Technical schools teach automation on small production lines, because pupils can't stop a factory to rewire it. They need a training bench: a modular production line that feeds small workpieces, presses them, assembles a second piece into them and sorts them three ways by material and colour. A fifth unit carries the work between these four.

The course covers compressed air, sensors, servo positioning, variable-speed motors and networked controllers. Five groups must be able to work on one unit each, and then run the line as a whole. Pupils see every movement, reach every terminal and lift a station off with hand tools.

The bench stands in a classroom and is rolled to another room a few times a year. The room has a three-phase socket and an ordinary one, but no compressed air. Lessons run about four hours a day.

Schools order from a catalogue, so every bench must match its manual and take the same spares. The maker builds teaching equipment in a general metal shop, 150 benches a year. That volume pays for no moulds or casting dies, and fitters work with hand tools and simple jigs.

| Target | Limit |
|---|---|
| Floor space in use, without leads to the wall | 2.7 x 1.6 m |
| Height | 1.6 m |
| Working surface above floor | 700 to 900 mm |
| Mass, complete | 230 kg |
| Supply | 380 V three-phase, 2 kVA in all |
| Workpiece carried between stations | 0.1 kg |
| Press force | at least 800 N |
| One piece through all stations | 30 s |
| Pieces per filling | at least 5 |
| Voltage on pupils' terminals | 24 V |
| Emergency stop | always in reach, front and back |

**Design reasoning**

**What the work asks for**

The workpiece comes first, since every nest, finger and tube follows from it. I choose a cup 32 mm in diameter and 30 mm high, with a bore for a 20 mm core. In aluminium it weighs about 20.2 cm³ x 2.7 = 55 g, so it stays inside 0.1 kg with its core. The other cups are acetal in three colours.

Two loads matter. The press must give 800 N and keep that force inside its own station. The carrying unit moves little mass, but over more than a metre and back for each piece. The other movements need a few newtons.

**How the work travels**

Three nests and a sorting belt side by side spread over 1,355 mm. A fixed arm in the middle would need almost 700 mm of reach and would sweep through the press and assembly frames. Conveyors between the stations would need a pick-and-place at each one. I therefore put one small arm on a straight axis behind the stations. It reaches forward 160 to 260 mm from its swing axis into nests that all lie 185 mm above the deck.

The arm swings 90 degrees before the right end and there sets the work down 260 mm beyond its swing axis. The sorter can then stand past the end of the axis and take 650 mm of the deck's depth. The carriage uses 1,095 mm of its 1,150 mm.

**The axis: belt or screw**

The 30 s limit leads me to 400 mm/s. A 16 mm screw with 10 mm lead would turn at 2,400 rpm for that. At 1,300 mm long its safe limit against whipping is about 15.1 x 10⁷ x 13.5 / 1,300² = 1,200 rpm. A 5M toothed belt has no such limit.

A 14-tooth pulley feeds 70 mm a turn, so a 200 W servo drives it directly. Its 0.64 N m gives 2π x 0.64 / 0.07 = 57 N. About 5 kg on the carriage needs 5 x 0.4 / 0.1 = 20 N to reach speed in 0.1 s. The coupling bears 2.3 N m against the motor's peak of 1.9.

Four ball blocks run on two supported 16 mm shafts. The rails' M4 screws sit in 5.5 mm holes. That room lets a fitter set the rear rail parallel by running the carriage along it, so the plate needs no ground edge. Limit switches act 7 mm before the rubber buffers.

**The arm**

- **Lift:** 20 mm clears the nests' rims and the press station's jaws, which stand up to 8 mm above the nest level. The 50 mm cylinder is far stronger than about 2 kg of arm needs. It is the press's cylinder again, so a school keeps one spare. Four steel posts in bronze bushes guide the plate.
- **Swing:** a bought rotary table gives 0.9 N m. With the reach drawn in, the loaded arm's 0.007 kg m² meets the absorber at up to 3.14 rad/s: ½ x 0.007 x 3.14² = 35 mJ, of the 39 it can take. That margin is thin, so the throttles must stay set to 90 degrees a second.
- **Grip:** each jaw has 0.35 N m on a 49 mm lever, so 7.2 N. At a friction of 0.2, two jaws hold 2.9 N against a weight of 1 N.

**Keeping the press force at home**

A 50 mm bore at 0.5 MPa gives 1,963 mm² x 0.5 = 980 N. The work is clamped at the nest and slides 100 mm in under the press, which leaves the nest open to the arm.

The gripper that clamps it must not carry the press load. An aluminium anvil therefore bridges it, with a leg on each side. Its 16 x 11 mm bridge spans 28.5 mm: 980 x 28.5 / 4 / 323 = 22 MPa. Its legs press, through a 6.35 mm plate, on the block of a 15 mm rail guide, a size that bears several kilonewtons. The roof, 9.53 mm thick, spans 180 mm between posts and has 147 mm of width left beside its hole: 44,100 / 2,225 = 20 MPa. If a 160 mm strip of the steel base plate takes the same moment alone, it sees 44,100 / 604 = 73 MPa. The deck isn't needed to carry any of it.

**Feeding, assembling and sorting**

Pieces drop by gravity from clear tubes, so pupils see the stock. In each magazine one cylinder clamps the second piece while another pushes out or releases the first. Cores fall into one of two cups on a turning arm. A placer takes them from the other cup.

The belt runs at about 0.3 m/s past three pushers. The chutes are level and lie 0.5 mm below the belt. A slope could tip the cups over; here each piece pushes the row on.

**Deck, frame and drawers**

A solid 20 mm aluminium deck would weigh 2.0 x 1.0 x 0.02 x 2,700 = 108 kg, nearly half the allowance. Nine hollow extruded planks give T-slots every 37 mm instead. Each station has its own 4.76 mm steel plate and four screws. It slides along the deck's slots one way and along its own slots the other, until its nest meets the gripper.

The frame is 30 x 30 aluminium profile on six braked castors. Controllers lie in two drawers that pull out 500 mm, so nobody works under the bench.

**How the shop makes it**

- Posts and rails are sawn 6063 profile; most are tapped in the core hole that the section already has.
- Tables, roofs, carriage parts and the axis plate are 6061 plate in three stock thicknesses, cut by laser and drilled and tapped in jigs.
- Brackets and drawers are bent steel with an inside radius of about one thickness.
- Anvil, magazine blocks and pulley housings are milled; core cups, the assembly nest, the lift's posts and the rollers are turned.

Cylinders, valves, motors, guides, sensors and controllers are bought.

**Wires and tubes**

Each unit has a terminal board on the deck and a like one beside its controller, joined through plugs. Mains terminals face the back of the drawer. With the drawer out, those of the breakers are still 50 mm behind the deck's edge. Cables behind the drawers hang in loops long enough for the full pull. A drag chain, a mast and a free loop of tube serve the arm.

**Building and servicing**

The frame comes first, then drawers, deck, axis and arm. The stations are built aside and set down complete. A station comes off with four screws, its plug and one 6 mm tube; the sorter also has a motor cable.

**Check against the brief**

- **Floor space:** met, about 2.4 x 1.45 m with compressor, hanging cables and a drawer pulled out; 1.06 m deep with the drawers shut.
- **Height:** met, about 1.44 m at the assembly station's tube loop.
- **Working surface:** met, 800 mm.
- **Mass:** to be tested. I estimate 160 kg of bench and 20 kg of compressor.
- **Supply:** met for continuous load. Servo 370 VA, inverter at full rating 790, compressor 600 and 24 V loads about 140 make 1.9 kVA. Servo peaks and the compressor's start can go above 2 kVA for moments.
- **Workpiece of 0.1 kg:** met by calculation, with 2.9 times its weight in grip.
- **Press force:** met, 980 N at 0.5 MPa, or about 880 N with a tenth lost to friction. At 0.4 MPa, the regulator's lowest setting, it would fall short.
- **30 s per piece:** to be tested. The motions add up to about 20 s: carriage 5.9, six handovers 7.8, swings 2, press 1.4, core 1.4, feeding and sorting 1.7.
- **Five pieces per filling:** met. The tubes take 11 cups and 7 cores, and each chute takes 6 pieces.
- **24 V terminals:** met on all boards. The drawers also hold 380 V parts, so they need a rule for switching off first. A rule doesn't stop a finger, so before release all mains terminals must also get a cover that only a tool opens.
- **Emergency stop:** missed at the front. Four of the five buttons lie in the drawers. With these shut, only the one on the rear middle leg is in reach. Two more in the same circuit must go on the frame's front before release.

Other weak spots remain. The line has no guards, and the press closes an 18.5 mm gap with 980 N, so it needs supervision. The lift closes a similar gap with the same cylinder. Guards can't shut off either gap, because the slide and the arm must get in. Before release, a collar on the press's rod must hold the raised head within 4 mm of the work, too little for a finger; whether its two switches still tell up from down is to be tested. The lift must get a 16 mm cylinder, at the cost of the shared spare: its 201 x 0.5 = 100 N raise the arm and, with the arm's own 20 N, pinch with about 120 N. The arm may swing only with its reach drawn in, which the control program must ensure. A stop also vents the air, so a carried piece may fall. The model still lacks the two front stop buttons, the covers on the mains terminals and the press's collar, and its lift still has the 50 mm cylinder.

design.py (build123d, millimetres) builds the pieces and their assembly, and ends with product, the parts list, where each made piece names the folder of its shop programs. Its other words: bodies: what moves as one, the first standing still; joins: how the copies of a body hold; joints: a tree, each at 0 in the pose drawn; stops: copies that meet at the end of a range; loops: pins that close a linkage; couples: gears, screws, belts and cables; cables: drawn only; order: each copy with the way it comes from, and how far; show: about six seconds of the product at work; beside: lies by the product; bends: pressed aside as the other moves; yearly: how many are made in a year; spec: the ratings, loads, sizes and flows of such a product; drives: what moves each axis; tools: tool points with their payload. Part 1 of 6:

FILE: design.py
"""Five-station modular production trainer: feed, press, assembly and sorting stations, served by an arm on a belt axis."""

import math
from collections import defaultdict
from contextlib import contextmanager
from functools import cache

from build123d import *


X, Y, Z = Vector(1, 0, 0), Vector(0, 1, 0), Vector(0, 0, 1)
CUT = Mode.SUBTRACT


def grid(xs, ys):
    return [(x, y) for x in xs for y in ys]


def both(size, middle=0):
    return (middle - size, middle + size)


def level(spots, z):
    return [(x, y, z) for x, y in spots]


def moved(spots, dx, dy):
    return [(x + dx, y + dy) for x, y in spots]


# ---------------------------------------------------------------- stock and fasteners
SHEET, THIN, ANGLE, STEEL = 1.21, 1.9, 3.04, 4.76  # steel: panels, entry guide, brackets, station plates
PLATE, MEDIUM, THICK = 6.35, 7.94, 9.53  # aluminium plate
PITCH = {3: 0.5, 4: 0.7, 5: 0.8, 6: 1, 8: 1.25, 10: 1.5, 12: 1}
CORE = {3: 2.5, 4: 3.3, 5: 4.2, 6: 5, 8: 6.8, 10: 8.5, 12: 11}
CLEAR = {3: 3.4, 4: 4.5, 5: 5.5, 6: 6.6, 8: 9, 10: 11}
SUNK_HEAD, LEAD_IN, CENTRE_HOLE = 2.24, 0.5, (2.3, 2)  # ISO 10642 head, in diameters; chamfer on seats; 60 degree centre in shafts
TAPPING, TAPPING_PILOT = 4.2, 3.2
PRESS_FIT = 0.05  # a turned spigot in a reamed hole
EDGE_BREAK = 0.3  # chamfer on the cut edges of plates and panels that are too large to tumble
WASHERS = {4: (4.3, 9, 0.8), 5: (5.3, 10, 1), 6: (6.4, 17, 3)}  # bore, outside, thickness: ISO 7089, and DIN 7349 for M6
SLOT = {8: dict(mouth=8.2, lip=2, wide=16.5, straight=5.2, deep=8), 6: dict(mouth=6.2, lip=1.5, wide=11, straight=3.4, deep=6.2)}
FRAME, POST = 30, 20  # profile 30 x 30 slot 8, profile 20 x 20 slot 6

# ---------------------------------------------------------------- bench (x from the deck's middle, y from its front edge, z from the floor)
DECK, DECK_LENGTH, STRIP = 800, 2000, 3
PLANKS, PLANK_HEIGHT, PLANK_WALL, SLOT_PITCH = 9, 20, 1.5, 37
PLANK_GAP = 1  # between planks, for the extrusion's tolerance
PLANK_WIDTH, PLANK_LENGTH = 3 * SLOT_PITCH - PLANK_GAP, DECK_LENGTH - 2 * STRIP
DECK_DEPTH = PLANKS * (PLANK_WIDTH + PLANK_GAP)
DECK_SLOTS = [SLOT_PITCH * (k + 0.5) for k in range(3 * PLANKS)]
PLANK_Y = DECK_SLOTS[1::3]
PORT = (SLOT_PITCH, -4)  # screw ports in the plank's section
STRIP_SCREWS = [y + PORT[0] * (1 if k % 4 else -1) for k, y in enumerate(PLANK_Y) if k % 2 == 0]
LEG_X, LEG_Y = (-800, 135, 800), (105, DECK_DEPTH - 105)
CASTOR_HEIGHT, CASTOR_WHEEL, CASTOR_TRAIL = 105, 75, 28
CASTOR_TURNS = (205, 0, 160, 0, 180, 0)
LOW_Z, SLIDE_Z, TOP_Z = 165, 585, DECK - PLANK_HEIGHT - FRAME / 2
LEG_LENGTH, BEARER_LENGTH = TOP_Z - FRAME / 2 - CASTOR_HEIGHT, 920
BAYS = {"Left": (LEG_X[0] + FRAME / 2, LEG_X[1] - FRAME / 2), "Right": (LEG_X[1] + FRAME / 2, LEG_X[2] - FRAME / 2)}
SPAN, TOP_RAIL_LENGTH = LEG_Y[1] - LEG_Y[0] - FRAME, LEG_X[2] - LEG_X[0] - FRAME
KEY_HOLE, HEAD_ROOM, GUSSET, GUSSET_HOLE = 6.6, (14, 8), 30, 19
SHELF_RIM, SHELF_SCREW, PANEL_SCREW = 28, 110, 300
DRAWER_FRONTS = {"Left": (-808, 122), "Right": (148, 798)}
DRAWER_FACE, DRAWER_Z, DRAWER_RIM, DRAWER_PULL_OUT = 70, (480, 630), 18, 500
PULLS, PULL_Z, PULL_WINDOW = {"Left": (-537, -119), "Right": (484,)}, 542, (112, 28)
TRAY_Z, TRAY_SIDE, TRAY_END, TRAY_Y = 545, 70, 40, (89, 689)
RIB, RIB_X = (16, 25), {"Left": -344, "Right": 447}
TRAY_FLOOR, GLAND_Z = TRAY_Z + SHEET, TRAY_Z + 22
GLANDS = {"transfer 0": -752, "transfer 1": -716, "mains": -680, "earth": -644, "inverter out": -330, "servo power": -230, "servo encoder": -175, "master box": 50, "link out": 87,
          "link in": 183, "inverter in": 560, "gearmotor": 660}  # M16, in the trays' backs; those for several leads have a multi-hole seal
RUNNER, RUNNER_Y, RUNNER_SCREWS, TRAY_SCREWS = 12.7, (95, 645), (150, 600), (200, 575)  # ball slides
DUCT_WIDTH, DUCT_WALL, DUCT_PITCH, DUCT_SLOT, DUCT_SCREW = 30, 1.5, 12, 6.5, 40
DUCTS = {"Long": (1976, 40), "Cross": (630, 40), "Feed": (295, 35), "Press": (365, 35), "Assembly": (415, 35), "Sort": (220, 35),
         "Left drawer": (874, 80), "Right drawer": (604, 80), "Drawer side": (530, 80), "Left row": (804, 80), "Right row": (534, 80), "Mains": (260, 80)}  # length, height
CROSS_DUCT_X, CROSS_DUCT_Y, TRUNKING = 535, 350, (35, 620)
SPLITTER = (40, 12)  # Y-pieces of the air main, which lie in the ducts
SPLITTERS = {"main": (640, DECK_SLOTS[0], -X), "press": (0, DECK_SLOTS[0], -X), "assembly": (CROSS_DUCT_X, 125, Y), "sort": (CROSS_DUCT_X, 275, Y)}
EARTH_STUDS, EARTH_SCREW, LUG = {"Left": (-705, 600), "Right": (472, 595)}, (20, LEG_Y[1]), 1.3
DIN_LENGTH, DIN_SCREW, DIN_FLOOR = 200, 80, 1  # top-hat rail 35 x 7.5, EN 60715
ROW_Y, ROW_DUCT_Y, MAINS_DUCT_AT = (175, 335, 495, 520), (257, 413), (-490, 645)  # rows of devices and the ducts between them
UNITS = {"feed": ("Left", -632, ROW_Y[0]), "press": ("Left", -230, ROW_Y[0]), "transfer": ("Left", -632, ROW_Y[1]), "assembly": ("Right", 392, ROW_Y[0]), "sort": ("Right", 392, ROW_Y[2])}  # each unit's board; its PLC is next to it
PLC_STEP, PLC_TERMINALS = 201, (-79, -64, -34, -4, 26, 56, 71)
BUTTON_BOXES = dict(zip(("feed", "press", "assembly", "sort"), grid((-230, -29, 392, 593), ROW_Y[1:2])))  # before the deck's edge when a drawer is out
MASTER_BOX_Z = 650  # the transfer unit's box, with the line's stop and reset, is on the middle leg of the axis side, in reach with the drawers shut
BREAKERS_AT, SUPPLY_AT, SERVO_DRIVE_AT, FUSES_AT = grid((-632, -431, -230, -29), ROW_Y[3:])
INVERTER_AT = (610, 595)
BOX_EARS, STOP_X, BOX_GLAND = 92, 52, 4
REGULATOR_AT, REGULATOR_Z, G_QUARTER = (838, 41), 110, (13.16, 1.337)  # its ports are G1/4; the bowl has 33 below it, to drain and to come off
COMPRESSOR_AT, TANK_D, TANK_LENGTH, TANK_Z, WHEEL_D = (1200, 122), 280, 560, 186, 130
MAINS_AT, COMPRESSOR_PLUG_AT = (450, 1060), (780, 1060)
TUBS, TUB = ((437, 235), (437, 470)), (110, 45)

# ---------------------------------------------------------------- terminal board (x along its DIN rail)
BOARD, BOARD_Z, CARRIER = (190, 72, 1.6), 17, (200, 84, 24)
WAYS, WAY_PITCH, TIER_Y, PLUG_Y = 22, 7.62, (-28, -17, -6), 24

# ---------------------------------------------------------------- work and bought pneumatics (z from the deck)
NEST, WORK, CORE_PIECE, WORK_BORE = 185, (32, 30), (20, 20), (20.4, 12)  # level of all nests; diameter and height
GRIP_Z, JAW_OPEN, JAW_SWING = 205, 15, 20  # the jaws meet the work 5 degrees before their stops
OVERTRAVEL = 1.5  # the stroke that a clamp or the press has left when it is home on the work
BARREL, NOSE, ROD_OUT, ROD_THREAD, TIP_THREAD, ROD_NUT = 18.4, 9, 28, 15, 11, 2.5  # 16 mm round cylinder: nose M10 x 1, rod M5
COMPACT, COMPACT_HOLES, COMPACT_ROD, COMPACT_STROKE = (64, 61), grid(both(25), both(25)), 11, 20
PORT_RIB = (7, 22)  # height and width of the rib in which a 50 mm compact cylinder has its G1/4 ports
THROTTLE_OUTLETS = {"Throttle": (8, 17), "Large throttle": (12, 25)}  # the tube's height over the port, and the mouth's distance from it
TWIN, TWIN_HOLES, TWIN_FACE, TWIN_TAPS = (58, 20), (25, (15, 65)), 10, 24
GUIDED, GUIDED_HOLES, GUIDED_FACE, GUIDED_TAPS = (62, 30, 145), (21, (45, 105)), 11, 12
ROTARY, ROTARY_HEIGHT, ROTARY_HOLES, TABLE_HOLES = (92, 50, 34), 47, 32, grid(both(11.3), both(11.3))
GRIPPER, GRIPPER_TAPS, GRIPPER_HOLES = (42, 28, 52), 15, (12, 30)
JAW_PIVOT, JAW_X, JAW_TOP, JAW_TAPS, FINGER = (12, 45), (8, 16), 75, (60, 69), (6, 55)
PAD_TIP, PAD_WIDTH, PAD = 95, 16, (14, 1.5)  # the pad's length, and the depth of its hollow
STROKES = (30, 45, 85, 100)
VALVE_PITCH, MANIFOLD, MANIFOLD_HOLE = 19, (58, 21), SLOT_PITCH / 2
EYE, EYE_HOLES, EYE_LENSES = (25, 14, 50), (7, 43), (8, 18)  #; emitter below, receiver above
PROBE_LENGTH, FIBRE_LENGTH, FIBRE_THREAD = 56, 64, 60
STATION_SLOT = 10  # a station slides so far toward the arm before its screws are tightened
BRACKET, BRACKET_HOLES, BRACKET_SCREWS = (50, 27, 60), (15, 45), grid(both(17), [19])

# ---------------------------------------------------------------- transfer axis (y from its middle line, z from the deck)
AXIS_Y, AXIS_X, AXIS_WIDTH = DECK_SLOTS[21], (-965, 570), 242
FEED_X, PRESS_X, ASSEMBLY_X, BELT_X = -705, -218, 225, 650
AXIS_SCREWS = grid(range(-800, 500, 320), both(3 * SLOT_PITCH))
GUIDE_X, GUIDE_Y, GUIDE_TOP = (-815, 485), 55, 45  # SBR16 guides
GUIDE_HOLES = grid(range(GUIDE_X[0] + 30, GUIDE_X[1], 150), both(15))
GUIDE_SCREW = (4, 12)  # with a captive washer; in the rail's 5.5 holes it has 1.5 of room, for the rail's pitch error and to set it parallel
BLOCK_X, BLOCK_HOLES = 40, grid(both(15), both(16))
DRIVE_X, IDLER_X, BUFFER = -850, 520, (15, 15, 48)
HOUSING, HOUSING_FOOT, HOUSING_SLOT, WINDOW = (60, 55), (90, 10), (38, 6), (38, 14, 41, 6.5)
SERVO_HOLES, SERVO_SPIGOT, SERVO_SHAFT = grid(both(24.75), both(24.75)), 50, 30  # 60 mm servo flange: 4 holes on a 70 mm circle
PILOT = (SERVO_SPIGOT - 0.04, 2)  # on the housing; the stool's one bore centres it and the motor
SERVO_COUPLING, COUPLING_Z = (25, 26, 9.5), 3.5  # diameter, length, hub; its place in the stool. Each shaft ends with its hub, so that the middle is free to give
STOOL = COUPLING_Z + SERVO_COUPLING[1] - SERVO_COUPLING[2] + SERVO_SHAFT
SHAFT_TOP = HOUSING[1] - PILOT[1] + COUPLING_Z + SERVO_COUPLING[2]
PULLEY_TEETH, PULLEY_D, BELT_PITCH, BELT_BACK, BELT_Z = 14, 21.1, 5, 1.2, (23.5, 38.5)  # 5M belt, 15 wide
PULLEY_SCREW_Z, DIMPLE = 18, (4.1, 1.5)  # the set screw sits in a dimple of the shaft
LOW_BEARING, FLANGE_ROOM, CLIP_GROOVE = 3, 30, (7, 0.95)  # the groove takes an E-clip DIN 6799 7
TAKE_UP, TAKE_UP_X = (12.7, 40, 19.05), IDLER_X + 40
CARRIAGE, CARRIAGE_Z = (130, 160), MEDIUM + GUIDE_TOP
TRAVEL = (DRIVE_X + HOUSING[0] / 2 + BUFFER[1] + CARRIAGE[0] / 2 - FEED_X, IDLER_X - HOUSING[0] / 2 - BUFFER[1] - CARRIAGE[0] / 2 - FEED_X)
CLAMP, KEEPER, CLAMP_HOLES, CLAMP_TAPS = (60, 12.7, 28.58), 6.5, grid(both(24), (-3.7, -24.3)), both(12)
CLAMP_Y = -PULLEY_D / 2 - BELT_BACK - CLAMP[1] / 2
FLAG, FLAG_HOLES, SWITCH_Y = (30, 55), both(9), 97  # the flag covers the levers' whole width
LEVER_CREST, RUN_OUT = (12, 18), 7  # the flag presses a lever by 4, and has done so this far before the buffer; the drive stops in 4
LIMITS, HOME_X = [FEED_X + at + way * (FLAG[0] / 2 - LEVER_CREST[0] - RUN_OUT) for at, way in zip(TRAVEL, (-1, 1))], FEED_X + 8
SWITCH_HOLES = [(-11, 5), (11, -5)]
CHAIN_Y, CHAIN, CHAIN_PITCH, CHAIN_BEND, CHAIN_PIN = -4.5 * SLOT_PITCH, (58, 25), 30, 36, 28  # each hinge bends one way, by so many degrees
CHAIN_RUNS, CHAIN_LEAN = (38, 5, 4), math.radians(-12)  # links below, in the loop and above; the loop's lean
CHAIN_SPAN = CHAIN_PITCH / math.sin(math.radians(CHAIN_BEND / 2))
CHAIN_X = FEED_X - CHAIN_PIN - CHAIN_SPAN * math.sin(CHAIN_LEAN) + CHAIN_PITCH * (CHAIN_RUNS[0] - CHAIN_RUNS[2])
CHAIN_RISE = CHAIN_SPAN * math.cos(CHAIN_LEAN)
ARM_VALVES_X, ARM_BOARD, CABLE_STAND, CABLE_STAND_AT = 440, (295, 128), (70, 28, 100), (-925, -28)
CABLE_STAND_SCREWS = grid(both(22), [18])
BOARD_SPACER = 25  # lifts the terminals over the rear duct

# ---------------------------------------------------------------- arm (x and y from the swing axis)
WALL, WALL_Y, WALL_TAPS, WALL_WINDOW = (110, 95), 55, both(40), (14, 41, 16, 79)
WALL_Z = CARRIAGE_Z + THICK
LIFT_Z = WALL_Z + WALL[1] + COMPACT_ROD
LIFT_PLATE, LIFT_POSTS, LIFT_POST, BUSH = (104, 94), grid(both(42), both(37)), (10, 48), (14, 17, 10)
ARM_Z = LIFT_Z + THICK + ROTARY_HEIGHT
REACH_Z, HANGER_Y, GRIP_RADIUS, REACH_STROKE = ARM_Z + PLATE + TWIN[1] / 2, -60, 160, 100
REACH_HOLES = grid(both(TWIN_HOLES[0]), [HANGER_Y + TWIN_FACE + s for s in TWIN_HOLES[1]])
GRIP_OUT = GRIP_RADIUS + HANGER_Y - PLATE
CHAIN_ARM, CHAIN_ARM_HOLES = (50, 40), (16, 31)
CHAIN_ARM_Z = round(CHAIN_RISE, 2) - ANGLE
MAST_Z, MAST_SCREWS, MAST_CLIP, MAST_TIES = 104, (8, 30), (12, 148), (70, 105)  # its foot; the holes, measured from there
CLIP, CLIP_BORES = (10, 1.5, 8), {"Mast": 14, "Arm": 10}  # hose clips: width, wall, screw to bore
NEST_Y = AXIS_Y - GRIP_RADIUS - REACH_STROKE


def deck_slot(k, origin=NEST_Y):
    return DECK_SLOTS[k] - origin


# ---------------------------------------------------------------- feed station (x and y from its nest)
FEED_PLATE, FEED_SCREWS = ((-265, 90), (-310, 40)), grid((-240, 72), (deck_slot(6), deck_slot(14)))
FEED_POSTS, FEED_BOARD, FEED_DUCT, FEED_VALVES = grid(both(45), (-165, -35)), (-180, -140), (-101, -143), (-5, -220)
FEED_STROKE, CLAMP_STROKE, RAM_GAP = 85, 30, 2  # at home the ram is clear of the falling work
MAGAZINE_Y = RAM_GAP - FEED_STROKE
FEED_CYLINDERS, FEED_TONGUE = -176, (32, -265)
MAGAZINE, MAGAZINE_BORE, MAGAZINE_GATE = (60, 80), 34, 31
FEED_CLAMP_TRAVEL = CLAMP_STROKE - OVERTRAVEL - (MAGAZINE_BORE - WORK[0]) / 2
MAGAZINE_SCREWS, SOCKET_SCREWS = grid(both(23.5), both(20, MAGAZINE_Y)), [(-17, -17), (17, 17)]
SOCKET, FEED_TUBE, FEED_STACK = (56, 30, 5), (40, 3, 258), 9
STOP_SCREWS = grid(both(22), [18])
STAND, STAND_AT, STAND_EYES = 155, (55, MAGAZINE_Y + (EYE[1] + POST) / 2), (1, 107)  # they watch the first and the fourth workpiece
BASE_WINDOW, TUBE_WINDOW = (14, 27), 20  # one opening for both lenses of each eye

# ---------------------------------------------------------------- press station (x and y from its nest)
PRESS_PLATE, PRESS_SCREWS = ((-282, 118), (-340, 45)), grid((-262, 107), (deck_slot(6), deck_slot(14)))
PRESS_HALF, PRESS_POST_Y, PRESS_ROOF_Z = 90, (-170, -10), 280
PRESS_POSTS = grid(both(PRESS_HALF), PRESS_POST_Y)
PRESS_BOARD, PRESS_DUCT, PRESS_VALVES_Z, PRESS_PANEL = (-212, -135), (-133, -143), 232, 68
SLIDE_STROKE, SLIDE_CYLINDER = 100, -145
MINI_RAIL, MINI_SCREWS, MINI_BLOCK_Y, MINI_HOLES, MINI_TOP = (-117, 33), (-102, -62, -22), 5, grid(both(12.5), both(10)), 16  # MGN15
ANVIL, ANVIL_PLAY, ANVIL_TAPS = (16, 14, 11), 0.5, grid([0], both(21))  # width, legs, bridge
ANVIL_Z = STEEL + MINI_TOP + PLATE
VICE_Z, PRESS_EYE_Z = NEST + 8 - PAD_TIP, NEST + 6
PRESS_STUD = (10, 14, 7.8, 3)  # thread and length; its relief
PRESS_TRAVEL = COMPACT_STROKE - OVERTRAVEL
PRESS_HEAD, TOMMY_HOLE = (30, PRESS_ROOF_Z - COMPACT_ROD - PRESS_TRAVEL - NEST - WORK[1]), 6

# ---------------------------------------------------------------- assembly station (x and y from its nest)
ASSEMBLY_PLATE, ASSEMBLY_SCREWS = ((-280, 155), (-382, 52)), grid((-258, 110), (deck_slot(4), deck_slot(15)))
TOWER_X, TOWER_Y, SHORT_POST_Y, TOWER_TOP = (-75, 137), (-235, -170), 15, 432
TOWER_POSTS = grid(TOWER_X, TOWER_Y)
ASSEMBLY_BOARD, ASSEMBLY_DUCT, ASSEMBLY_VALVES, ASSEMBLY_PANEL = (-200, -160), (-129, -168), (38, 118), 76
PLACER_STROKE, DROP_STROKE, GATE_STROKE, CUP_RADIUS = 100, 75, 45, 50
CUP, CUP_SEAT, CUP_SPIGOT, CUP_EYE = (28, 6, 12), 22, (20, 15), 40  # the seat is wider than the spout over it, the sight hole wider than the probe
CORE_Z = NEST + WORK[1] - WORK_BORE[1]
TABLE_Z = CORE_Z - CUP[1] - PLATE - ROTARY_HEIGHT
TABLE_SCREW_Y, PEDESTAL, PEDESTAL_SCREWS, PEDESTAL_BORE = -140, (40, 5), grid(both(12), [0]), 8
MID_Z, MID_RAIL, MID_SCREW_Y = 260, 100, (-215, -160)
CORE_BLOCK, CORE_TUBE, CORE_STACK, CORE_CYLINDERS = (50, 92), (26, 2.5, 100), 7, -185
CORE_BORE, CORE_SOCKET = CORE_TUBE[0] - 2 * CORE_TUBE[1], 16  # the tube stands on the socket's floor
SPOUT = MID_Z + PLATE - CORE_Z - CORE_PIECE[1] - 3  # it ends 3 over a core in its cup
CORE_TUBE_Z = MID_Z + PLATE + CORE_BLOCK[1] - CORE_SOCKET
CORE_AT = (2 * CUP_RADIUS, -PLACER_STROKE)
CORE_CLAMP_TRAVEL = CLAMP_STROKE - OVERTRAVEL - (CORE_BORE - CORE_PIECE[0]) / 2
CORE_SCREWS, CORE_EYES, PIN_D = [(-18, -18), (-18, 18)], (29, 66), 9  # the probes watch the first and the third core
PLACER_Z, PLACER_FACE = TOWER_TOP + GUIDED[1] / 2, -PLACER_STROKE - TWIN[1] / 2 - PLATE
PLACER_SCREWS = grid(both(GUIDED_HOLES[0]), [PLACER_FACE - GUIDED_FACE - s for s in GUIDED_HOLES[1]])
PICKER_Z = CORE_Z + CUP[2] + 2 + DROP_STROKE + PAD_TIP
DROP_Z = PICKER_Z + PLATE + TWIN_FACE
DROP_HOLES = grid(both(TWIN_HOLES[0]), [DROP_Z + s - PLACER_Z for s in TWIN_HOLES[1]])
AMPLIFIER_HOLES, ASSEMBLY_AMPLIFIER = both(30), (20, -60)

# ---------------------------------------------------------------- sorting station (x and y from where the arm sets down)
SORT_PLATE, SORT_SCREWS = ((-75, 330), (-510, 140)), grid((-58, 312), (deck_slot(8, AXIS_Y), deck_slot(24, AXIS_Y)))
SORT_BOARD, SORT_DUCT, SORT_VALVES, SORT_AMPLIFIER = (145, -462), (170, -384), (125, -295), (180, 10)
BED, FLAT_BELT, ROLLER, ROLLER_Y = (69.85, 15.875), (60, 1.5), (40, 66), (-415, 85)
ROLLER_Z, SIDE_X, SIDE_Z = NEST - FLAT_BELT[1] - ROLLER[0] / 2, BED[0] / 2 + POST / 2, NEST - POST / 2
PILLOW, PILLOW_TAIL, PILLOW_RELIEF = (22, 18, 42), (36, 10.5, 22), 6.4
ENCODER_GAP, TETHER = 3, (33, 12, 0.3)  # the encoder rides on the shaft; a spring arm (reach, width, thickness) keeps it from turning
BELT_TAKE_UP = 5  # by so much the jack screws have pushed the tail roller out
SIDE_Y = (ROLLER_Y[0] + PILLOW[0] + BELT_TAKE_UP, ROLLER_Y[1] - PILLOW[0])
BED_SCREWS, CONVEYOR_LEGS = (-365, -285, 40), (-315, -105)
LANES, PUSH_STROKE, PUSH_Z = (-60, -150, -240), 85, NEST + WORK[1] / 2
CHUTE, CHUTE_X, CHUTE_LEG_X = (63.5, 19.05, 3), (55.5, 335), 310
CHUTE_STEP, LEDGE = 0.5, 15.875  # a chute's floor lies just under the belt, so that the work stays upright and each piece pushes the row on
CHUTE_Z, LEDGE_X = NEST - CHUTE_STEP - CHUTE[2], SIDE_X + (POST + LEDGE) / 2
LEDGE_SCREWS, PUSHER_SCREWS = (-105, -195), (-80, -220)
MOTOR_X, MOTOR_OFFSET, MOTOR_HOLES, MOTOR_FEET = 112, 15, grid(both(33.25), both(33.25)), both(28)  # 80 mm gearhead: 4 holes on a 94 mm circle
MOTOR_SHAFT, BELT_COUPLING = 32, (25, 30, 10)  # diameter, length, hub; each shaft ends with its hub, so that the disc is free to slide
BELT_COUPLING_X = MOTOR_X - MOTOR_SHAFT + BELT_COUPLING[2] - BELT_COUPLING[1]
DRIVE_SHAFT, IDLE_SHAFT = (-96, BELT_COUPLING_X + BELT_COUPLING[2]), both(44)
ENTRY_SCREWS, ENTRY_EYES, ENTRY_EYE_Z = grid(both(SIDE_X), [25]), (57, 20), 4
PROBE_GAPS, PROBE_Y, PROBE_SCREWS = (2, 11), (-12, 8), (-14, 14)

# ================================================================ features, used inside BuildPart
def aim(at, z, x=None):
    """A place at a point, with its z along a direction."""
    z = Vector(z)
    return Location(Plane(Vector(at), x_dir=Vector(x) if x else Y if abs(z.X) > 0.9 else X, z_dir=z))


def block(x, y, z, mode=Mode.ADD, r=0):
    """A block between pairs of coordinates; r rounds its upright edges."""
    with BuildSketch(Plane.XY.offset(min(z))) as outline:
        with Locations((sum(x) / 2, sum(y) / 2)):
            size = abs(x[1] - x[0]), abs(y[1] - y[0])
            RectangleRounded(*size, r) if r else Rectangle(*size)
    extrude(outline.sketch, abs(z[1] - z[0]), dir=Z, mode=mode)


def rods(d, spots, way, length, mode=Mode.ADD):
    with Locations(*[aim(at, way) for at in spots]):
        Cylinder(d / 2, length, align=(Align.CENTER, Align.CENTER, Align.MIN), mode=mode)


def prism(corners, plane, length, mode=Mode.ADD):
    """An outline drawn on a plane and pushed along its normal; a corner's third number is its radius."""
    with BuildSketch(plane) as outline:
        with BuildLine():
            Polyline(*[c[:2] for c in corners], close=True)
        make_face()
        for x, y, r in [c for c in corners if len(c) > 2]:
            fillet(outline.vertices().sort_by_distance((x, y, 0))[0], r)
    extrude(outline.sketch, length, dir=plane.z_dir, mode=mode)


def turned(steps, plane=Plane.XY, mode=Mode.ADD):
    """A round body about the plane's normal, from (diameter, height) corners."""
    with BuildSketch(Plane(plane.origin, plane.x_dir, -plane.y_dir)) as half:
        with BuildLine():
            Polyline(*[(d / 2, z) for d, z in steps], close=True)
        make_face()
    revolve(half.sketch, Axis(plane.origin, plane.z_dir), mode=mode)


def drill(d, spots, way, depth):
    rods(d, spots, way, depth, CUT)


def seat(d, spots, way, depth):
    """Bores with a lead-in."""
    drill(d, spots, way, depth)
    with Locations(*[aim(at, way) for at in spots]):
        Cone(d / 2 + LEAD_IN, d / 2, LEAD_IN, align=(Align.CENTER, Align.CENTER, Align.MIN), mode=CUT)


def tap(d, spots, way, depth):
    """Blind threads, drilled three pitches deeper."""
    drill(d, spots, way, depth)
    drill(CORE[d], spots, way, depth + 3 * PITCH[d])


def sink(d, spots, way, depth):
    """Clearance holes, countersunk for ISO 10642."""
    drill(CLEAR[d], spots, way, depth)
    with Locations(*[aim(at, way) for at in spots]):
        Cone(SUNK_HEAD * d / 2, d / 2, (SUNK_HEAD - 1) * d / 2, align=(Align.CENTER, Align.CENTER, Align.MIN), mode=CUT)


def plate_holes(t, clear={}, tapped={}, sunk_top={}, sunk_under={}):
    """Through holes in a plate that lies on z = 0, each kind as {thread size: spots}."""
    for d, spots in clear.items():
        drill(CLEAR[d], level(spots, 0), Z, t)
    for d, spots in tapped.items():
        drill(d, level(spots, 0), Z, t)
    for d, spots in sunk_top.items():
        sink(d, level(spots, t), -Z, t)
    for d, spots in sunk_under.items():
        sink(d, level(spots, 0), Z, t)


def flange(side, edge, span, height, t):
    """A wall folded up at one thickness' radius; edge is its outer face, side the way that this looks."""
    out = side.X + side.Y
    plane = Plane.YZ.offset(span[0]) if side.Y else Plane.XZ.offset(-span[1])
    root = edge - out * 2 * t
    prism([(root, 0), (edge, 0, 2 * t - 0.001), (edge, height), (edge - out * t, height), (edge - out * t, t, t - 0.001), (root, t)], plane, span[1] - span[0])


def slot_corners(size):
    """Half of a T-slot as (across, depth), from its mouth to its floor."""
    s = SLOT[size]
    return [(s["mouth"] / 2, 0), (s["mouth"] / 2, s["lip"]), (s["wide"] / 2, s["lip"]), (s["wide"] / 2, s["straight"]), (s["wide"] / 2 - s["deep"] + s["straight"], s["deep"])]


def slot_sketch(size):
    """A T-slot that opens toward +y, its mouth on the origin."""
    half = slot_corners(size)
    with BuildSketch() as slot:
        Polygon(*[(-u, -v) for u, v in half], *[(u, -v) for u, v in half[::-1]], align=None)
        fillet(slot.vertices().filter_by(lambda v: v.Y < -0.1), 0.4)
    return slot.sketch


@cache
def profile_section(size, cells=1):
    """Slotted profile of square cells along x, each with a core hole for tapping."""
    slot, core = (8, CORE[8]) if size == FRAME else (6, CORE[5])
    middles = [(k - (cells - 1) / 2) * size for k in range(cells)]
    cutter = slot_sketch(slot)
    with BuildSketch() as section:
        RectangleRounded(cells * size, size, 1.5)
        with Locations(*[Location((x, way * size / 2), 90 - 90 * way) for x in middles for way in (1, -1)], *[Location((way * cells * size / 2, 0), -90 * way) for way in (1, -1)]):
            add(cutter, mode=CUT)
        with Locations(*[(x, 0) for x in middles]):
            Circle(core / 2, mode=CUT)
        for x in middles[1:]:
            with Locations((x - size / 2, 0)):
                RectangleRounded(7, size - 6, 3, mode=CUT)
    return section.sketch


def profile(size, length, threads=(), cells=1):
    """A length of profile along z; threads: the sizes tapped in its foot and its head."""
    extrude(profile_section(size, cells), length, dir=Z)
    for d, z, way in zip(threads, (0, length), (Z, -Z)):
        if d:
            tap(d, [(x, 0, z) for x in (both(size / 2) if cells > 1 else [0])], way, 3 * d)


def cross_holes(size, d, heights, way):
    drill(d, [Z * z - way * size / 2 for z in heights], way, size)


def thread(d, start, way, length, male=False, pitch=None):
    return {"male": male, "d": d, "pitch": pitch or PITCH[d], "from": list(Vector(start)), "to": list(Vector(start) + way * length)}


# ================================================================ screws and nuts
@cache
def make_screw(kind, d, length):
    key = {3: 2.5, 4: 3, 5: 4, 6: 5, 8: 6, 10: 8}.get(d, 2) * (1 if kind == "Cap" else 0.75 if kind != "Set" else 0.6)
    cap, button, sunk = {3: 5.5, 4: 7, 5: 8.5, 6: 10, 8: 13}.get(d), {3: 5.7, 4: 7.6, 5: 9.5, 6: 10.5, 8: 14}.get(d), SUNK_HEAD * d
    head = {"Cap": lambda: [(d, 0), (cap, 0), (cap, d), (0, d)],
            "Button": lambda: [(d, 0), (button, 0), (0.93 * button, 0.2 * d), (0.5 * button, 0.55 * d), (0, 0.55 * d)],
            "Sunk": lambda: [(d, (d - sunk) / 2), (sunk, 0), (0, 0)],
            "Set": lambda: [(d, 0), (0, 0)],
            "Tapping": lambda: [(d, 0), (8, 0), (8, 2), (5.2, 3.5), (0, 3.5)]}[kind]()
    with BuildPart() as screw:
        turned([(0, -length), (d, -length), *head])
        with BuildSketch(Plane.XY.offset(head[-1][1])):
            RegularPolygon(key / 2, 6, major_radius=False)
        extrude(amount=-0.4 * d, mode=CUT)
    return screw.part


@cache
def make_nut(d, across, height):
    with BuildPart() as nut:
        with BuildSketch():
            RegularPolygon(across / 2, 6, major_radius=False)
            Circle(d / 2, mode=CUT)
        extrude(amount=height)
    return nut.part


@cache
def make_washer(d):
    bore, outside, thick = WASHERS[d]
    with BuildPart() as washer:
        turned([(bore, 0), (outside, 0), (outside, thick), (bore, thick)])
    return washer.part


def nut_depths(slot):
    return 0.5, SLOT[slot]["deep"] - 1.2


@cache
def make_t_nut(slot, d):
    """Hammer nut, turned home across a slot that runs along x; z = 0 is the profile's face."""
    s, (top, foot) = SLOT[slot], nut_depths(slot)
    head, neck, taper = s["wide"] - 0.5, s["mouth"] - 0.2, foot - s["straight"]
    with BuildPart() as nut:
        turned([(d, -top), (neck, -top), (neck, -s["lip"]), (head, -s["lip"]), (head, -s["straight"]), (head - 2 * taper, -foot), (d, -foot)])
        block(both(neck / 2), both(head), (-foot, 0), Mode.INTERSECT)
    return nut.part


BEARINGS = {"F608": (8, 12.5, 22, 7), "6800": (10, 12.9, 19, 5)}  # bore, inner ring, outside, width
BEARING_FLANGE, SEAT_GRIP = (25, 1.5), 0.02  # seats are N7


@cache
def make_bearing_ring(name, outer):
    bore, ring, outside, width = BEARINGS[name]
    with BuildPart() as race:
        rods(outside if outer else ring, [(0, 0, 0)], Z, width)
        if outer and name.startswith("F"):
            rods(BEARING_FLANGE[0], [(0, 0, 0)], Z, BEARING_FLANGE[1])
        drill(ring + 0.1 if outer else bore, [(0, 0, 0)], Z, width)
    return race.part


# ================================================================ made pieces: bench
@cache
def plank_section():
    slot, wall = slot_sketch(8), PLANK_WALL
    spots = [Location((x, PLANK_HEIGHT / 2)) for x in (-SLOT_PITCH, 0, SLOT_PITCH)] + [Location((0, -PLANK_HEIGHT / 2), 180)]
    ports = grid(both(PORT[0]), [PORT[1]])
    skin = offset(slot, wall)
    with BuildSketch() as voids:
        Rectangle(PLANK_WIDTH - 2 * wall, PLANK_HEIGHT - 2 * wall)
        with Locations(*spots):
            add(skin, mode=CUT)
        with Locations(*ports):
            Rectangle(TAPPING_PILOT + 2 * wall, 11, mode=CUT)
    with BuildSketch() as section:
        RectangleRounded(PLANK_WIDTH, PLANK_HEIGHT, 1)
        with Locations(*spots):
            add(slot, mode=CUT)
        add(voids.sketch, mode=CUT)
        with Locations(*ports):
            Circle(TAPPING_PILOT / 2, mode=CUT)
    return section.sketch


@cache
def make_deck_plank():
    with BuildPart() as plank:
        extrude(plank_section(), PLANK_LENGTH, dir=Z)
    return plank.part


@cache
def make_deck_strip():
    with BuildPart() as strip:
        block((0, DECK_DEPTH), both(PLANK_HEIGHT / 2), (0, STRIP), r=1)
        plate_holes(STRIP, clear={5: grid(STRIP_SCREWS, [PORT[1]])})
    return strip.part


def counterbores(heights):
    """For the M8 screws that go down through the top frame into the legs."""
    cross_holes(FRAME, CLEAR[8], heights, Y)
    drill(HEAD_ROOM[0], [(0, FRAME / 2, z) for z in heights], -Y, HEAD_ROOM[1])


@cache
def make_leg():
    with BuildPart() as leg:
        profile(FRAME, LEG_LENGTH, (10, 8))
        cross_holes(FRAME, KEY_HOLE, [LOW_Z - CASTOR_HEIGHT], X)
        cross_holes(FRAME, KEY_HOLE, [z - CASTOR_HEIGHT for z in (LOW_Z, SLIDE_Z)], Y)
    return leg.part


def tapped_bar(size, length, threads, cells=1):
    with BuildPart() as bar:
        profile(size, length, threads, cells)
    return bar.part


@cache
def make_cross_rail():
    return tapped_bar(FRAME, SPAN, (8, 8))


@cache
def make_left_rail():
    return tapped_bar(FRAME, BAYS["Left"][1] - BAYS["Left"][0], (8, 8))


@cache
def make_right_rail():
    return tapped_bar(FRAME, BAYS["Right"][1] - BAYS["Right"][0], (0, 8))


@cache
def make_top_rail():
    with BuildPart() as rail:
        profile(FRAME, TOP_RAIL_LENGTH, (8, 8))
        counterbores([LEG_X[1] - BAYS["Left"][0]])
        cross_holes(FRAME, KEY_HOLE, [LEG_X[1] - BAYS["Left"][0]], X)
    return rail.part


@cache
def make_bearer():
    start = (DECK_DEPTH - BEARER_LENGTH) / 2
    with BuildPart() as bearer:
        profile(FRAME, BEARER_LENGTH)
        counterbores([y - start for y in LEG_Y])
        cross_holes(FRAME, KEY_HOLE, [y - start for y in LEG_Y], X)
        cross_holes(FRAME, CLEAR[6], [y - start for y in PLANK_Y], Y)
    return bearer.part


def pan(width, depth, rim):
    """Sheet with four folded rims and open corners."""
    flat = both(width / 2 - 2 * SHEET - 1), both(depth / 2 - 2 * SHEET - 1)
    block(both(width / 2 - 2 * SHEET), flat[1], (0, SHEET))
    block(flat[0], both(depth / 2 - 2 * SHEET), (0, SHEET))
    for way in (1, -1):
        flange(X * way, way * width / 2, flat[1], rim, SHEET)
        flange(Y * way, way * depth / 2, flat[0], rim, SHEET)


def shelf(bay):
    width = BAYS[bay][1] - BAYS[bay][0] - 1
    with BuildPart() as sheet:
        pan(width, SPAN, SHELF_RIM)
        drill(CLEAR[5], [(x, -SPAN / 2, FRAME / 2) for x in both(width / 2 - SHELF_SCREW)], Y, SPAN)
    return sheet.part


@cache
def make_left_shelf():
    return shelf("Left")


@cache
def make_right_shelf():
    return shelf("Right")


@cache
def make_side_panel():
    half = (TOP_Z - LOW_Z) / 2
    with BuildPart() as panel:
        block(both(SPAN / 2 - 1), both(half + 13), (0, SHEET), r=2)
        plate_holes(SHEET, clear={5: grid(both(PANEL_SCREW), both(half))})
    return panel.part


def drawer_front(bay):
    x0, x1 = DRAWER_FRONTS[bay]
    with BuildPart() as front:
        pan(x1 - x0, DRAWER_Z[1] - DRAWER_Z[0], DRAWER_RIM)
        for x in PULLS[bay]:
            block(both(PULL_WINDOW[0] / 2, x - (x0 + x1) / 2), both(PULL_WINDOW[1] / 2, sum(DRAWER_Z) / 2 - PULL_Z), (0, SHEET), CUT, r=1)
    return front.part


@cache
def make_left_drawer_front():
    return drawer_front("Left")


@cache
def make_right_drawer_front():
    return drawer_front("Right")


def duct_screws(kind, at, along):
    half = DUCTS[kind][0] / 2 - DUCT_SCREW
    return [(at[0] + along.X * s, at[1] + along.Y * s) for s in ((-half, -half / 3, half / 3, half) if kind == "Long" else both(half))]


def din_screws(at, along=X):
    return [(at[0] + along.X * s, at[1] + along.Y * s) for s in both(DIN_SCREW)]


def drawer_ducts(bay):
    """Kind, middle and direction of each duct of a drawer; the 380 V wires have one of their own."""
    x0, x1 = BAYS[bay]
    middle, inset, front = (x0 + x1) / 2, RUNNER + 5.5 + DUCT_WIDTH / 2, TRAY_Y[0] + 3 + DUCT_WIDTH / 2
    side_y = front + DUCT_WIDTH / 2 + 2 + DUCTS["Drawer side"][0] / 2
    return {"front": (f"{bay} drawer", (middle, front), X),
            **{name: (f"{bay} row", (middle, y), X) for name, y in zip(("first", "second"), ROW_DUCT_Y)},
            **{"mains": ("Mains", at, X) for at in in_bay(bay, [MAINS_DUCT_AT])},
            **{name: ("Drawer side", (x, side_y), Y) for name, x in (("left", x0 + inset), ("right", x1 - inset))}}


def in_bay(bay, spots):
    return [at for at in spots if BAYS[bay][0] < at[0] < BAYS[bay][1]]


def drawer_rails(bay):
    return in_bay(bay, [(x + s, y) for _, x, y in UNITS.values() for s in (0, PLC_STEP)] + [BREAKERS_AT, SUPPLY_AT, FUSES_AT])


def box_screws(at):
    return grid(both(BOX_EARS, at[0]), [at[1]])


def gland_spots(bay):
    return in_bay(bay, grid(GLANDS.values(), TRAY_Y[1:]))


def drawer_tray(bay):
    """Its sides run on to the drawer's front, where they are welded."""
    middle, half = sum(BAYS[bay]) / 2, (BAYS[bay][1] - BAYS[bay][0]) / 2 - RUNNER
    flat = both(half - 2 * SHEET - 1), (TRAY_Y[0] + 2 * SHEET + 1, TRAY_Y[1] - 2 * SHEET - 1)
    pilots = [s for duct in drawer_ducts(bay).values() for s in duct_screws(*duct)] + [s for at in drawer_rails(bay) for s in din_screws(at)]
    pilots += [s for at in in_bay(bay, [*BUTTON_BOXES.values(), SERVO_DRIVE_AT, INVERTER_AT]) for s in box_screws(at)]
    with BuildPart() as tray:
        block(both(half - 2 * SHEET), flat[1], (0, SHEET))
        block(flat[0], (TRAY_Y[0] + 2 * SHEET, TRAY_Y[1] - 2 * SHEET), (0, SHEET))
        for way, edge in zip((-1, 1), TRAY_Y):
            flange(Y * way, edge, flat[0], TRAY_END, SHEET)
            flange(X * way, way * half, flat[1], TRAY_SIDE, SHEET)
            block((way * half, way * (half - SHEET)), (DRAWER_FACE + SHEET, flat[1][0]), (22, TRAY_SIDE))
        drill(CLEAR[4], [(-half, y, SLIDE_Z - TRAY_Z) for y in TRAY_SCREWS], X, 2 * half)
        drill(TAPPING_PILOT, level(moved(pilots, -middle, 0), 0), Z, SHEET)
        plate_holes(SHEET, clear={4: moved([EARTH_STUDS[bay]], -middle, 0)})
        drill(16.5, [(x - middle, y, GLAND_Z - TRAY_Z) for x, y in gland_spots(bay)], -Y, SHEET)
    return tray.part


@cache
def make_tray_rib():
    """Lies under a tray from front to back."""
    (foot, height), span = RIB, both((TRAY_Y[1] - TRAY_Y[0]) / 2 - 5)
    with BuildPart() as rib:
        block((2 * SHEET, foot), span, (0, SHEET))
        flange(-X, 0, span, height, SHEET)
    return rib.part


@cache
def make_left_drawer_tray():
    return drawer_tray("Left")


@cache
def make_right_drawer_tray():
    return drawer_tray("Right")


def angle(width, foot, height):
    """A bent bracket with broken corners: its upright's outer face on y = 0, its foot toward +y."""
    block(both(width / 2), (2 * ANGLE, foot), (0, ANGLE))
    flange(-Y, 0, both(width / 2), height, ANGLE)
    for x in both(width / 2):
        inward = x - math.copysign(2, x)
        prism([(x, foot), (inward, foot), (x, foot - 2)], Plane.XY, ANGLE, CUT)
        prism([(x, height), (inward, height), (x, height - 2)], Plane.XZ.offset(-ANGLE), ANGLE, CUT)


@cache
def make_regulator_bracket():
    with BuildPart() as bracket:
        angle(46, 34, REGULATOR_Z + 12)
        plate_holes(ANGLE, clear={5: grid(both(12), [DECK_SLOTS[1] - REGULATOR_AT[1] + ANGLE])})
        drill(CLEAR[4], [(x, 0, REGULATOR_Z) for x in both(13)], Y, ANGLE)
    return bracket.part


@cache
def make_terminal_board():
    with BuildPart() as board:
        block(both(BOARD[0] / 2), both(BOARD[1] / 2), (0, BOARD[2]))
    return board.part


# ================================================================ made pieces: axis and arm
def housing_screws(x):
    return grid([x], both(HOUSING_SLOT[0]))


def switch_screws():
    """The first limit switch lies turned over, so that the flag meets both levers from their roots."""
    return [(x + way * u, SWITCH_Y + v) for x, way in zip((*LIMITS, HOME_X + 20), (-1, 1, 1)) for u, v in SWITCH_HOLES]


@cache
def make_axis_plate():
    guides = [s for y in both(GUIDE_Y) for s in moved(GUIDE_HOLES, 0, y)]
    with BuildPart() as plate:
        block(AXIS_X, both(AXIS_WIDTH / 2), (0, MEDIUM), r=4)
        block(both(DIN_LENGTH / 2, ARM_BOARD[0]), (0, ARM_BOARD[1] + 16), (0, MEDIUM), r=4)  # tab for the terminal board
        fittings = din_screws(ARM_BOARD) + grid([TAKE_UP_X], both(13)) + moved(CABLE_STAND_SCREWS, *CABLE_STAND_AT)
        plate_holes(MEDIUM, clear={5: AXIS_SCREWS}, tapped={5: housing_screws(DRIVE_X) + housing_screws(IDLER_X), 4: guides + fittings, 3: switch_screws()})
    return plate.part


@cache
def make_cable_stand():
    """The servo's cables are tied to its holes."""
    with BuildPart() as stand:
        angle(*CABLE_STAND)
        plate_holes(ANGLE, clear={4: CABLE_STAND_SCREWS})
        drill(CLEAR[6], [(x, 0, z) for x, z in grid(both(12), (45, 85))], Y, ANGLE)
    return stand.part


@cache
def make_pulley_housing():
    """Its +x face looks at the carriage."""
    (side, height), bore, low, high = HOUSING, BEARINGS["F608"][2] - SEAT_GRIP, LOW_BEARING + BEARING_FLANGE[1], HOUSING[1] - BEARING_FLANGE[1]
    with BuildPart() as housing:
        block(both(side / 2), both(side / 2), (0, height - PILOT[1]))
        rods(PILOT[0], [(0, 0, height)], -Z, PILOT[1])
        block(both(side / 2), both(HOUSING_FOOT[0] / 2), (0, HOUSING_FOOT[1]))
        with BuildSketch(Plane.YZ):
            with Locations((0, (WINDOW[1] + WINDOW[2]) / 2)):
                RectangleRounded(WINDOW[0], WINDOW[2] - WINDOW[1], WINDOW[3])
        extrude(amount=side / 2, both=True, mode=CUT)
        with BuildSketch():
            with Locations(*housing_screws(0)):
                SlotCenterToCenter(HOUSING_SLOT[1], CLEAR[5])
        extrude(amount=HOUSING_FOOT[1], mode=CUT)
        for floor, way, face in ((low, Z, 0), (high, -Z, height)):
            drill(FLANGE_ROOM, [(0, 0, face)], way, abs(floor - face))
            seat(bore, [(0, 0, floor)], way, height / 2)
        tap(4, level(SERVO_HOLES, height - PILOT[1]), -Z, 12)
        tap(4, [(side / 2, 0, BUFFER[2])], -X, 11)
        tap(5, [(-side / 2, 0, 7)], X, 13)
    return housing.part


@cache
def make_pulley_shaft():
    top, (root, width) = HOUSING[1], CLIP_GROOVE
    with BuildPart() as shaft:
        turned([(0, 1), (11, 1), (11, LOW_BEARING), (8, LOW_BEARING), (8, top), (root, top), (root, top + width), (8, top + width), (8, SHAFT_TOP - 0.5), (7, SHAFT_TOP), (CENTRE_HOLE[0], SHAFT_TOP), (0, SHAFT_TOP - CENTRE_HOLE[1])])
        drill(DIMPLE[0], [(4, 0, PULLEY_SCREW_Z)], -X, DIMPLE[1])
    return shaft.part


@cache
def make_motor_stool():
    _, length, hub = SERVO_COUPLING
    with BuildPart() as stool:
        block(both(HOUSING[0] / 2), both(HOUSING[0] / 2), (0, STOOL))
        for z, way in ((STOOL, -Z), (0, Z)):
            seat(SERVO_SPIGOT + 0.04, [(0, 0, z)], way, STOOL)
        plate_holes(STOOL, clear={4: SERVO_HOLES})
        drill(10, [(0, -HOUSING[0] / 2, z) for z in both((length - hub) / 2, COUPLING_Z + length / 2)], Y, 8)  # key holes for the coupling
    return stool.part


@cache
def make_take_up_block():
    with BuildPart() as take_up:
        block(both(TAKE_UP[0] / 2), both(TAKE_UP[1] / 2), (0, TAKE_UP[2]))
        plate_holes(TAKE_UP[2], clear={4: grid([0], both(13))})
        drill(CLEAR[5], [(-TAKE_UP[0] / 2, 0, 7)], X, TAKE_UP[0])
    return take_up.part


@cache
def make_belt_clamp():
    length, thick, height = CLAMP
    with BuildPart() as clamp:
        block(both(length / 2), both(thick / 2), (-height, 0))
        drill(CLEAR[3], [(x, -thick / 2, z) for x, z in CLAMP_HOLES], Y, thick)
        tap(4, [(x, 0, 0) for x in CLAMP_TAPS], -Z, 12)
    return clamp.part


def block_screws():
    return [s for at in grid(both(BLOCK_X), both(GUIDE_Y)) for s in moved(BLOCK_HOLES, *at)]


@cache
def make_carriage():
    with BuildPart() as carriage:
        block(both(CARRIAGE[0] / 2), both(CARRIAGE[1] / 2), (0, THICK), r=3)
        plate_holes(THICK, clear={5: block_screws(), 4: grid(CLAMP_TAPS, [CLAMP_Y])}, sunk_under={5: grid(WALL_TAPS, both(WALL_Y))})
        tap(4, [(x, CARRIAGE[1] / 2, THICK / 2) for x in FLAG_HOLES], -Y, 9)
    return carriage.part


@cache
def make_switch_flag():
    with BuildPart() as flag:
        block(both(FLAG[0] / 2), (THICK / 2 + 2 - FLAG[1], THICK / 2 + 2), (0, ANGLE), r=2)
        plate_holes(ANGLE, clear={4: grid(FLAG_HOLES, [0])})
    return flag.part


@cache
def make_lift_wall():
    width, height = WALL
    with BuildPart() as wall:
        block(both(width / 2), (0, height), (0, THICK))
        for way in (1, -1):
            block((way * WALL_WINDOW[0], way * WALL_WINDOW[1]), WALL_WINDOW[2:], (0, THICK), CUT, r=6)
        plate_holes(THICK, tapped={4: grid([0], [CHAIN_ARM_Z - WALL_Z + z for z in CHAIN_ARM_HOLES])})
        tap(5, [(x, 0, THICK / 2) for x in WALL_TAPS], Y, 12)
        tap(5, [(x, height, THICK / 2) for x in WALL_TAPS], -Y, 12)
        tap(4, [(-width / 2, MAST_Z - WALL_Z + z, THICK / 2) for z in MAST_SCREWS], X, 8.5)
    return wall.part


@cache
def make_hose_mast():
    """Stands on the lift's corner, outside the arm's sweep; the tubes are tied to its holes and clipped at its top."""
    x, top = MAST_CLIP[0], MAST_CLIP[1] + 10
    with BuildPart() as mast:
        prism([(-10, 0, 3), (10, 0, 3), (10, 33, 6), (x + 10, 45, 6), (x + 10, top, 3), (x - 10, top, 3), (x - 10, 53, 6), (-10, 41, 6)], Plane.XY, ANGLE)
        plate_holes(ANGLE, clear={4: grid([0], MAST_SCREWS), 5: grid([x], MAST_TIES)}, tapped={4: [MAST_CLIP]})
    return mast.part


@cache
def make_chain_arm():
    middle = -CHAIN_Y - WALL_Y - THICK / 2
    with BuildPart() as arm:
        angle(CHAIN_ARM[0], middle + CHAIN[0] / 2, CHAIN_ARM[1])
        plate_holes(ANGLE, clear={4: grid([0], both(SLOT_PITCH / 2, middle))})
        drill(CLEAR[4], [(0, 0, z) for z in CHAIN_ARM_HOLES], Y, ANGLE)
    return arm.part

@cache
def make_lift_roof():
    with BuildPart() as roof:
        block(both(WALL[0] / 2), both(WALL_Y + 8), (0, THICK), r=2)
        plate_holes(THICK, tapped={6: COMPACT_HOLES}, sunk_top={5: grid(WALL_TAPS, both(WALL_Y))})
        seat(BUSH[0], level(LIFT_POSTS, 0), Z, THICK)
        drill(24, [(0, 0, 0)], Z, THICK)
    return roof.part


@cache
def make_lift_bush():
    fit, body, below = BUSH[0] + PRESS_FIT, *BUSH[1:]
    with BuildPart() as bush:
        turned([(LIFT_POST[0], -below), (body, -below), (body, 0), (fit, 0), (fit, 8.5), (fit - 1, 9), (LIFT_POST[0] + 1, 9), (LIFT_POST[0], 8.5)])
    return bush.part


@cache
def make_lift_post():
    d, length = LIFT_POST[0] - 0.09, LIFT_POST[1]  # the bush closes by 0.03 as it is pressed in
    with BuildPart() as post:
        turned([(0, -length), (d - 2, -length), (d, -length + 1), (d, 0), (0, 0)])
        tap(5, [(0, 0, 0)], -Z, 12)
    return post.part


@cache
def make_lift_plate():
    with BuildPart() as plate:
        block(both(LIFT_PLATE[0] / 2), both(LIFT_PLATE[1] / 2), (0, THICK), r=5)
        plate_holes(THICK, clear={5: LIFT_POSTS}, tapped={5: grid(both(ROTARY_HOLES), [0])}, sunk_top={10: [(0, 0)]})
    return plate.part


@cache
def make_arm_plate():
    with BuildPart() as plate:
        block(both(TWIN[0] / 2 + 2), (HANGER_Y + 14, 28), (0, PLATE), r=3)
        plate_holes(PLATE, tapped={4: REACH_HOLES}, sunk_top={5: TABLE_HOLES})
    return plate.part


@cache
def make_hanger():
    """y = 0 is the gripper's middle."""
    with BuildPart() as hanger:
        block(both(TWIN[0] / 2 + 1), (-GRIPPER[1] / 2, REACH_Z - GRIP_Z + TWIN[1] / 2), (0, PLATE), r=3)
        plate_holes(PLATE, clear={4: grid(both(TWIN_TAPS), [REACH_Z - GRIP_Z])}, sunk_under={5: grid(both(GRIPPER_TAPS), [0])})
    return hanger.part


@cache
def make_arm_finger():
    """Drawn in the gripper's plane: x across the jaws, y along them."""
    inner, outer, grip = JAW_X[1], JAW_X[1] + FINGER[0], GRIP_OUT
    with BuildPart() as finger:
        prism([(inner, FINGER[1]), (outer, FINGER[1]), (outer, grip + 13, 8), (11, grip + 13), (11, grip - 13), (inner, grip - 16.5, 4)], Plane.XY.offset(-5), 10)
        drill(WORK[0], [(0, grip, -5)], Z, 10)
        drill(CLEAR[4], [(outer, y, 0) for y in JAW_TAPS], -X, FINGER[0])
    return finger.part


def pad_finger(d):
    """For an upright gripper: its pad is hollowed to the diameter that it holds."""
    inner, outer = JAW_X[1], JAW_X[1] + FINGER[0]
    with BuildPart() as finger:
        block((inner, outer), both(PAD_WIDTH / 2), (FINGER[1], PAD_TIP))
        block((d / 2 - PAD[1], inner), both(PAD_WIDTH / 2), (PAD_TIP - PAD[0], PAD_TIP))
        drill(d, [(0, 0, PAD_TIP)], -Z, PAD[0])
        drill(CLEAR[4], [(outer, 0, z) for z in JAW_TAPS], -X, FINGER[0])
    return finger.part


@cache
def make_press_finger():
    return pad_finger(WORK[0])


@cache
def make_placer_finger():
    return pad_finger(CORE_PIECE[0])


# ================================================================ made pieces: shared by the stations
def valve_screws(valves, at, along=X):
    """The two holes of a manifold that lies along that way."""
    half = VALVE_PITCH * (valves + 1) / 2 - 4.5
    return [(at[0] + along.X * u - along.Y * v, at[1] + along.Y * u + along.X * v) for u, v in ((-half, MANIFOLD_HOLE), (half, -MANIFOLD_HOLE))]


def station_plate(size, deck_screws, sunk, tapped):
    with BuildPart() as plate:
        block(*size, (0, STEEL), r=6)
        with BuildSketch():
            with Locations(*deck_screws):
                SlotCenterToCenter(STATION_SLOT, CLEAR[5], rotation=90)
        extrude(amount=STEEL, mode=CUT)
        plate_holes(STEEL, tapped=tapped, sunk_under={5: sunk})
    return plate.part


def drilled_bar(length, upright=(), across=(), threads=()):
    """Profile 20 x 20 with M5 clearance holes through it along y and along x."""
    with BuildPart() as bar:
        profile(POST, length, threads)
        for heights, way in ((upright, Y), (across, X)):
            if heights:
                cross_holes(POST, CLEAR[5], heights, way)
    return bar.part


@cache
def make_cylinder_bracket():
    with BuildPart() as bracket:
        angle(*BRACKET)
        plate_holes(ANGLE, clear={4: BRACKET_SCREWS})
        drill(CLEAR[10], [(0, 0, z) for z in BRACKET_HOLES], Y, ANGLE)  # a cylinder is lined up before its nut is tightened
    return bracket.part


def tip(d, length):
    with BuildPart() as nose:
        turned([(0, 0), (d, 0), (d, length - 1), (d - 2, length), (0, length)])
        tap(5, [(0, 0, 0)], Z, TIP_THREAD + 1.5)
    return nose.part


@cache
def make_feed_ram():
    return tip(14, -FEED_STROKE - WORK[0] / 2 - FEED_CYLINDERS - ROD_OUT + TIP_THREAD)


@cache
def make_feed_clamp_tip():
    return tip(14, MAGAZINE_Y - WORK[0] / 2 - FEED_CLAMP_TRAVEL - FEED_CYLINDERS - ROD_OUT + TIP_THREAD)


@cache
def make_core_pin():
    return tip(PIN_D, CORE_AT[1] - CORE_PIECE[0] / 2 - CORE_CLAMP_TRAVEL - CORE_CYLINDERS - ROD_OUT + TIP_THREAD)


@cache
def make_pusher_tip():
    return tip(14, 22)


def tube(d, wall, length):
    rods(d, [(0, 0, 0)], Z, length)
    drill(d - 2 * wall, [(0, 0, 0)], Z, length)


def tube_ring(d, wall):
    """The funnel on a magazine tube; z = 0 is the tube's end."""
    with BuildPart() as ring:
        turned([(d + 0.1, -12), (d + 9, -12), (d + 9, 4.5), (d + 8, 5), (d + 1, 5), (d - 2 * wall, 2), (d - 2 * wall, 0), (d + 0.1, 0)])
    return ring.part


@cache
def make_workpiece():
    (d, height), (bore, depth) = WORK, WORK_BORE
    with BuildPart() as cup:
        turned([(0, 0), (d - 1, 0), (d, 0.5), (d, height - 0.5), (d - 1, height), (bore + 2, height), (bore, height - 1), (bore, height - depth), (0, height - depth)])
    return cup.part


@cache
def make_core():
    d, height = CORE_PIECE
    with BuildPart() as core:
        turned([(0, 0), (d - 2, 0), (d, 1), (d, height - 1), (d - 2, height), (0, height)])
    return core.part


# ================================================================ made pieces: feed station
@cache
def make_feed_plate():
    return station_plate(FEED_PLATE, FEED_SCREWS, FEED_POSTS, {4: din_screws(FEED_BOARD, Y) + duct_screws("Feed", FEED_DUCT, Y) + valve_screws(2, FEED_VALVES, Y)})


@cache
def make_feed_post():
    return tapped_bar(POST, NEST - PLATE - STEEL, (5, 5))


@cache
def make_feed_table():
    half, front = FEED_TONGUE
    with BuildPart() as table:
        prism([(-57, 28, 3), (-57, -180, 3), (-half, -180, 3), (-half, front, 3), (half, front, 3), (half, -180, 3), (67, -180, 3), (67, 28, 3)], Plane.XY, PLATE)
        plate_holes(PLATE, clear={4: MAGAZINE_SCREWS, 5: [STAND_AT]}, sunk_top={5: FEED_POSTS}, tapped={4: moved(BRACKET_SCREWS, 0, FEED_CYLINDERS), 3: STOP_SCREWS, 12: [(0, 0)]})
    return table.part


def cradle(x, y, t):
    """A flat stop that is open toward -y and centres a workpiece on the origin."""
    r = WORK[0] / 2 + 0.3
    block(x, y, (0, t), r=2)
    drill(2 * r, [(0, 0, 0)], Z, t)
    prism([(-r, 0), (-r - 3, y[0]), (r + 3, y[0]), (r, 0)], Plane.XY, t, CUT)


@cache
def make_feed_nest():
    with BuildPart() as nest:
        cradle(both(30), (-18, 27), ANGLE)
        plate_holes(ANGLE, sunk_top={3: STOP_SCREWS})
    return nest.part
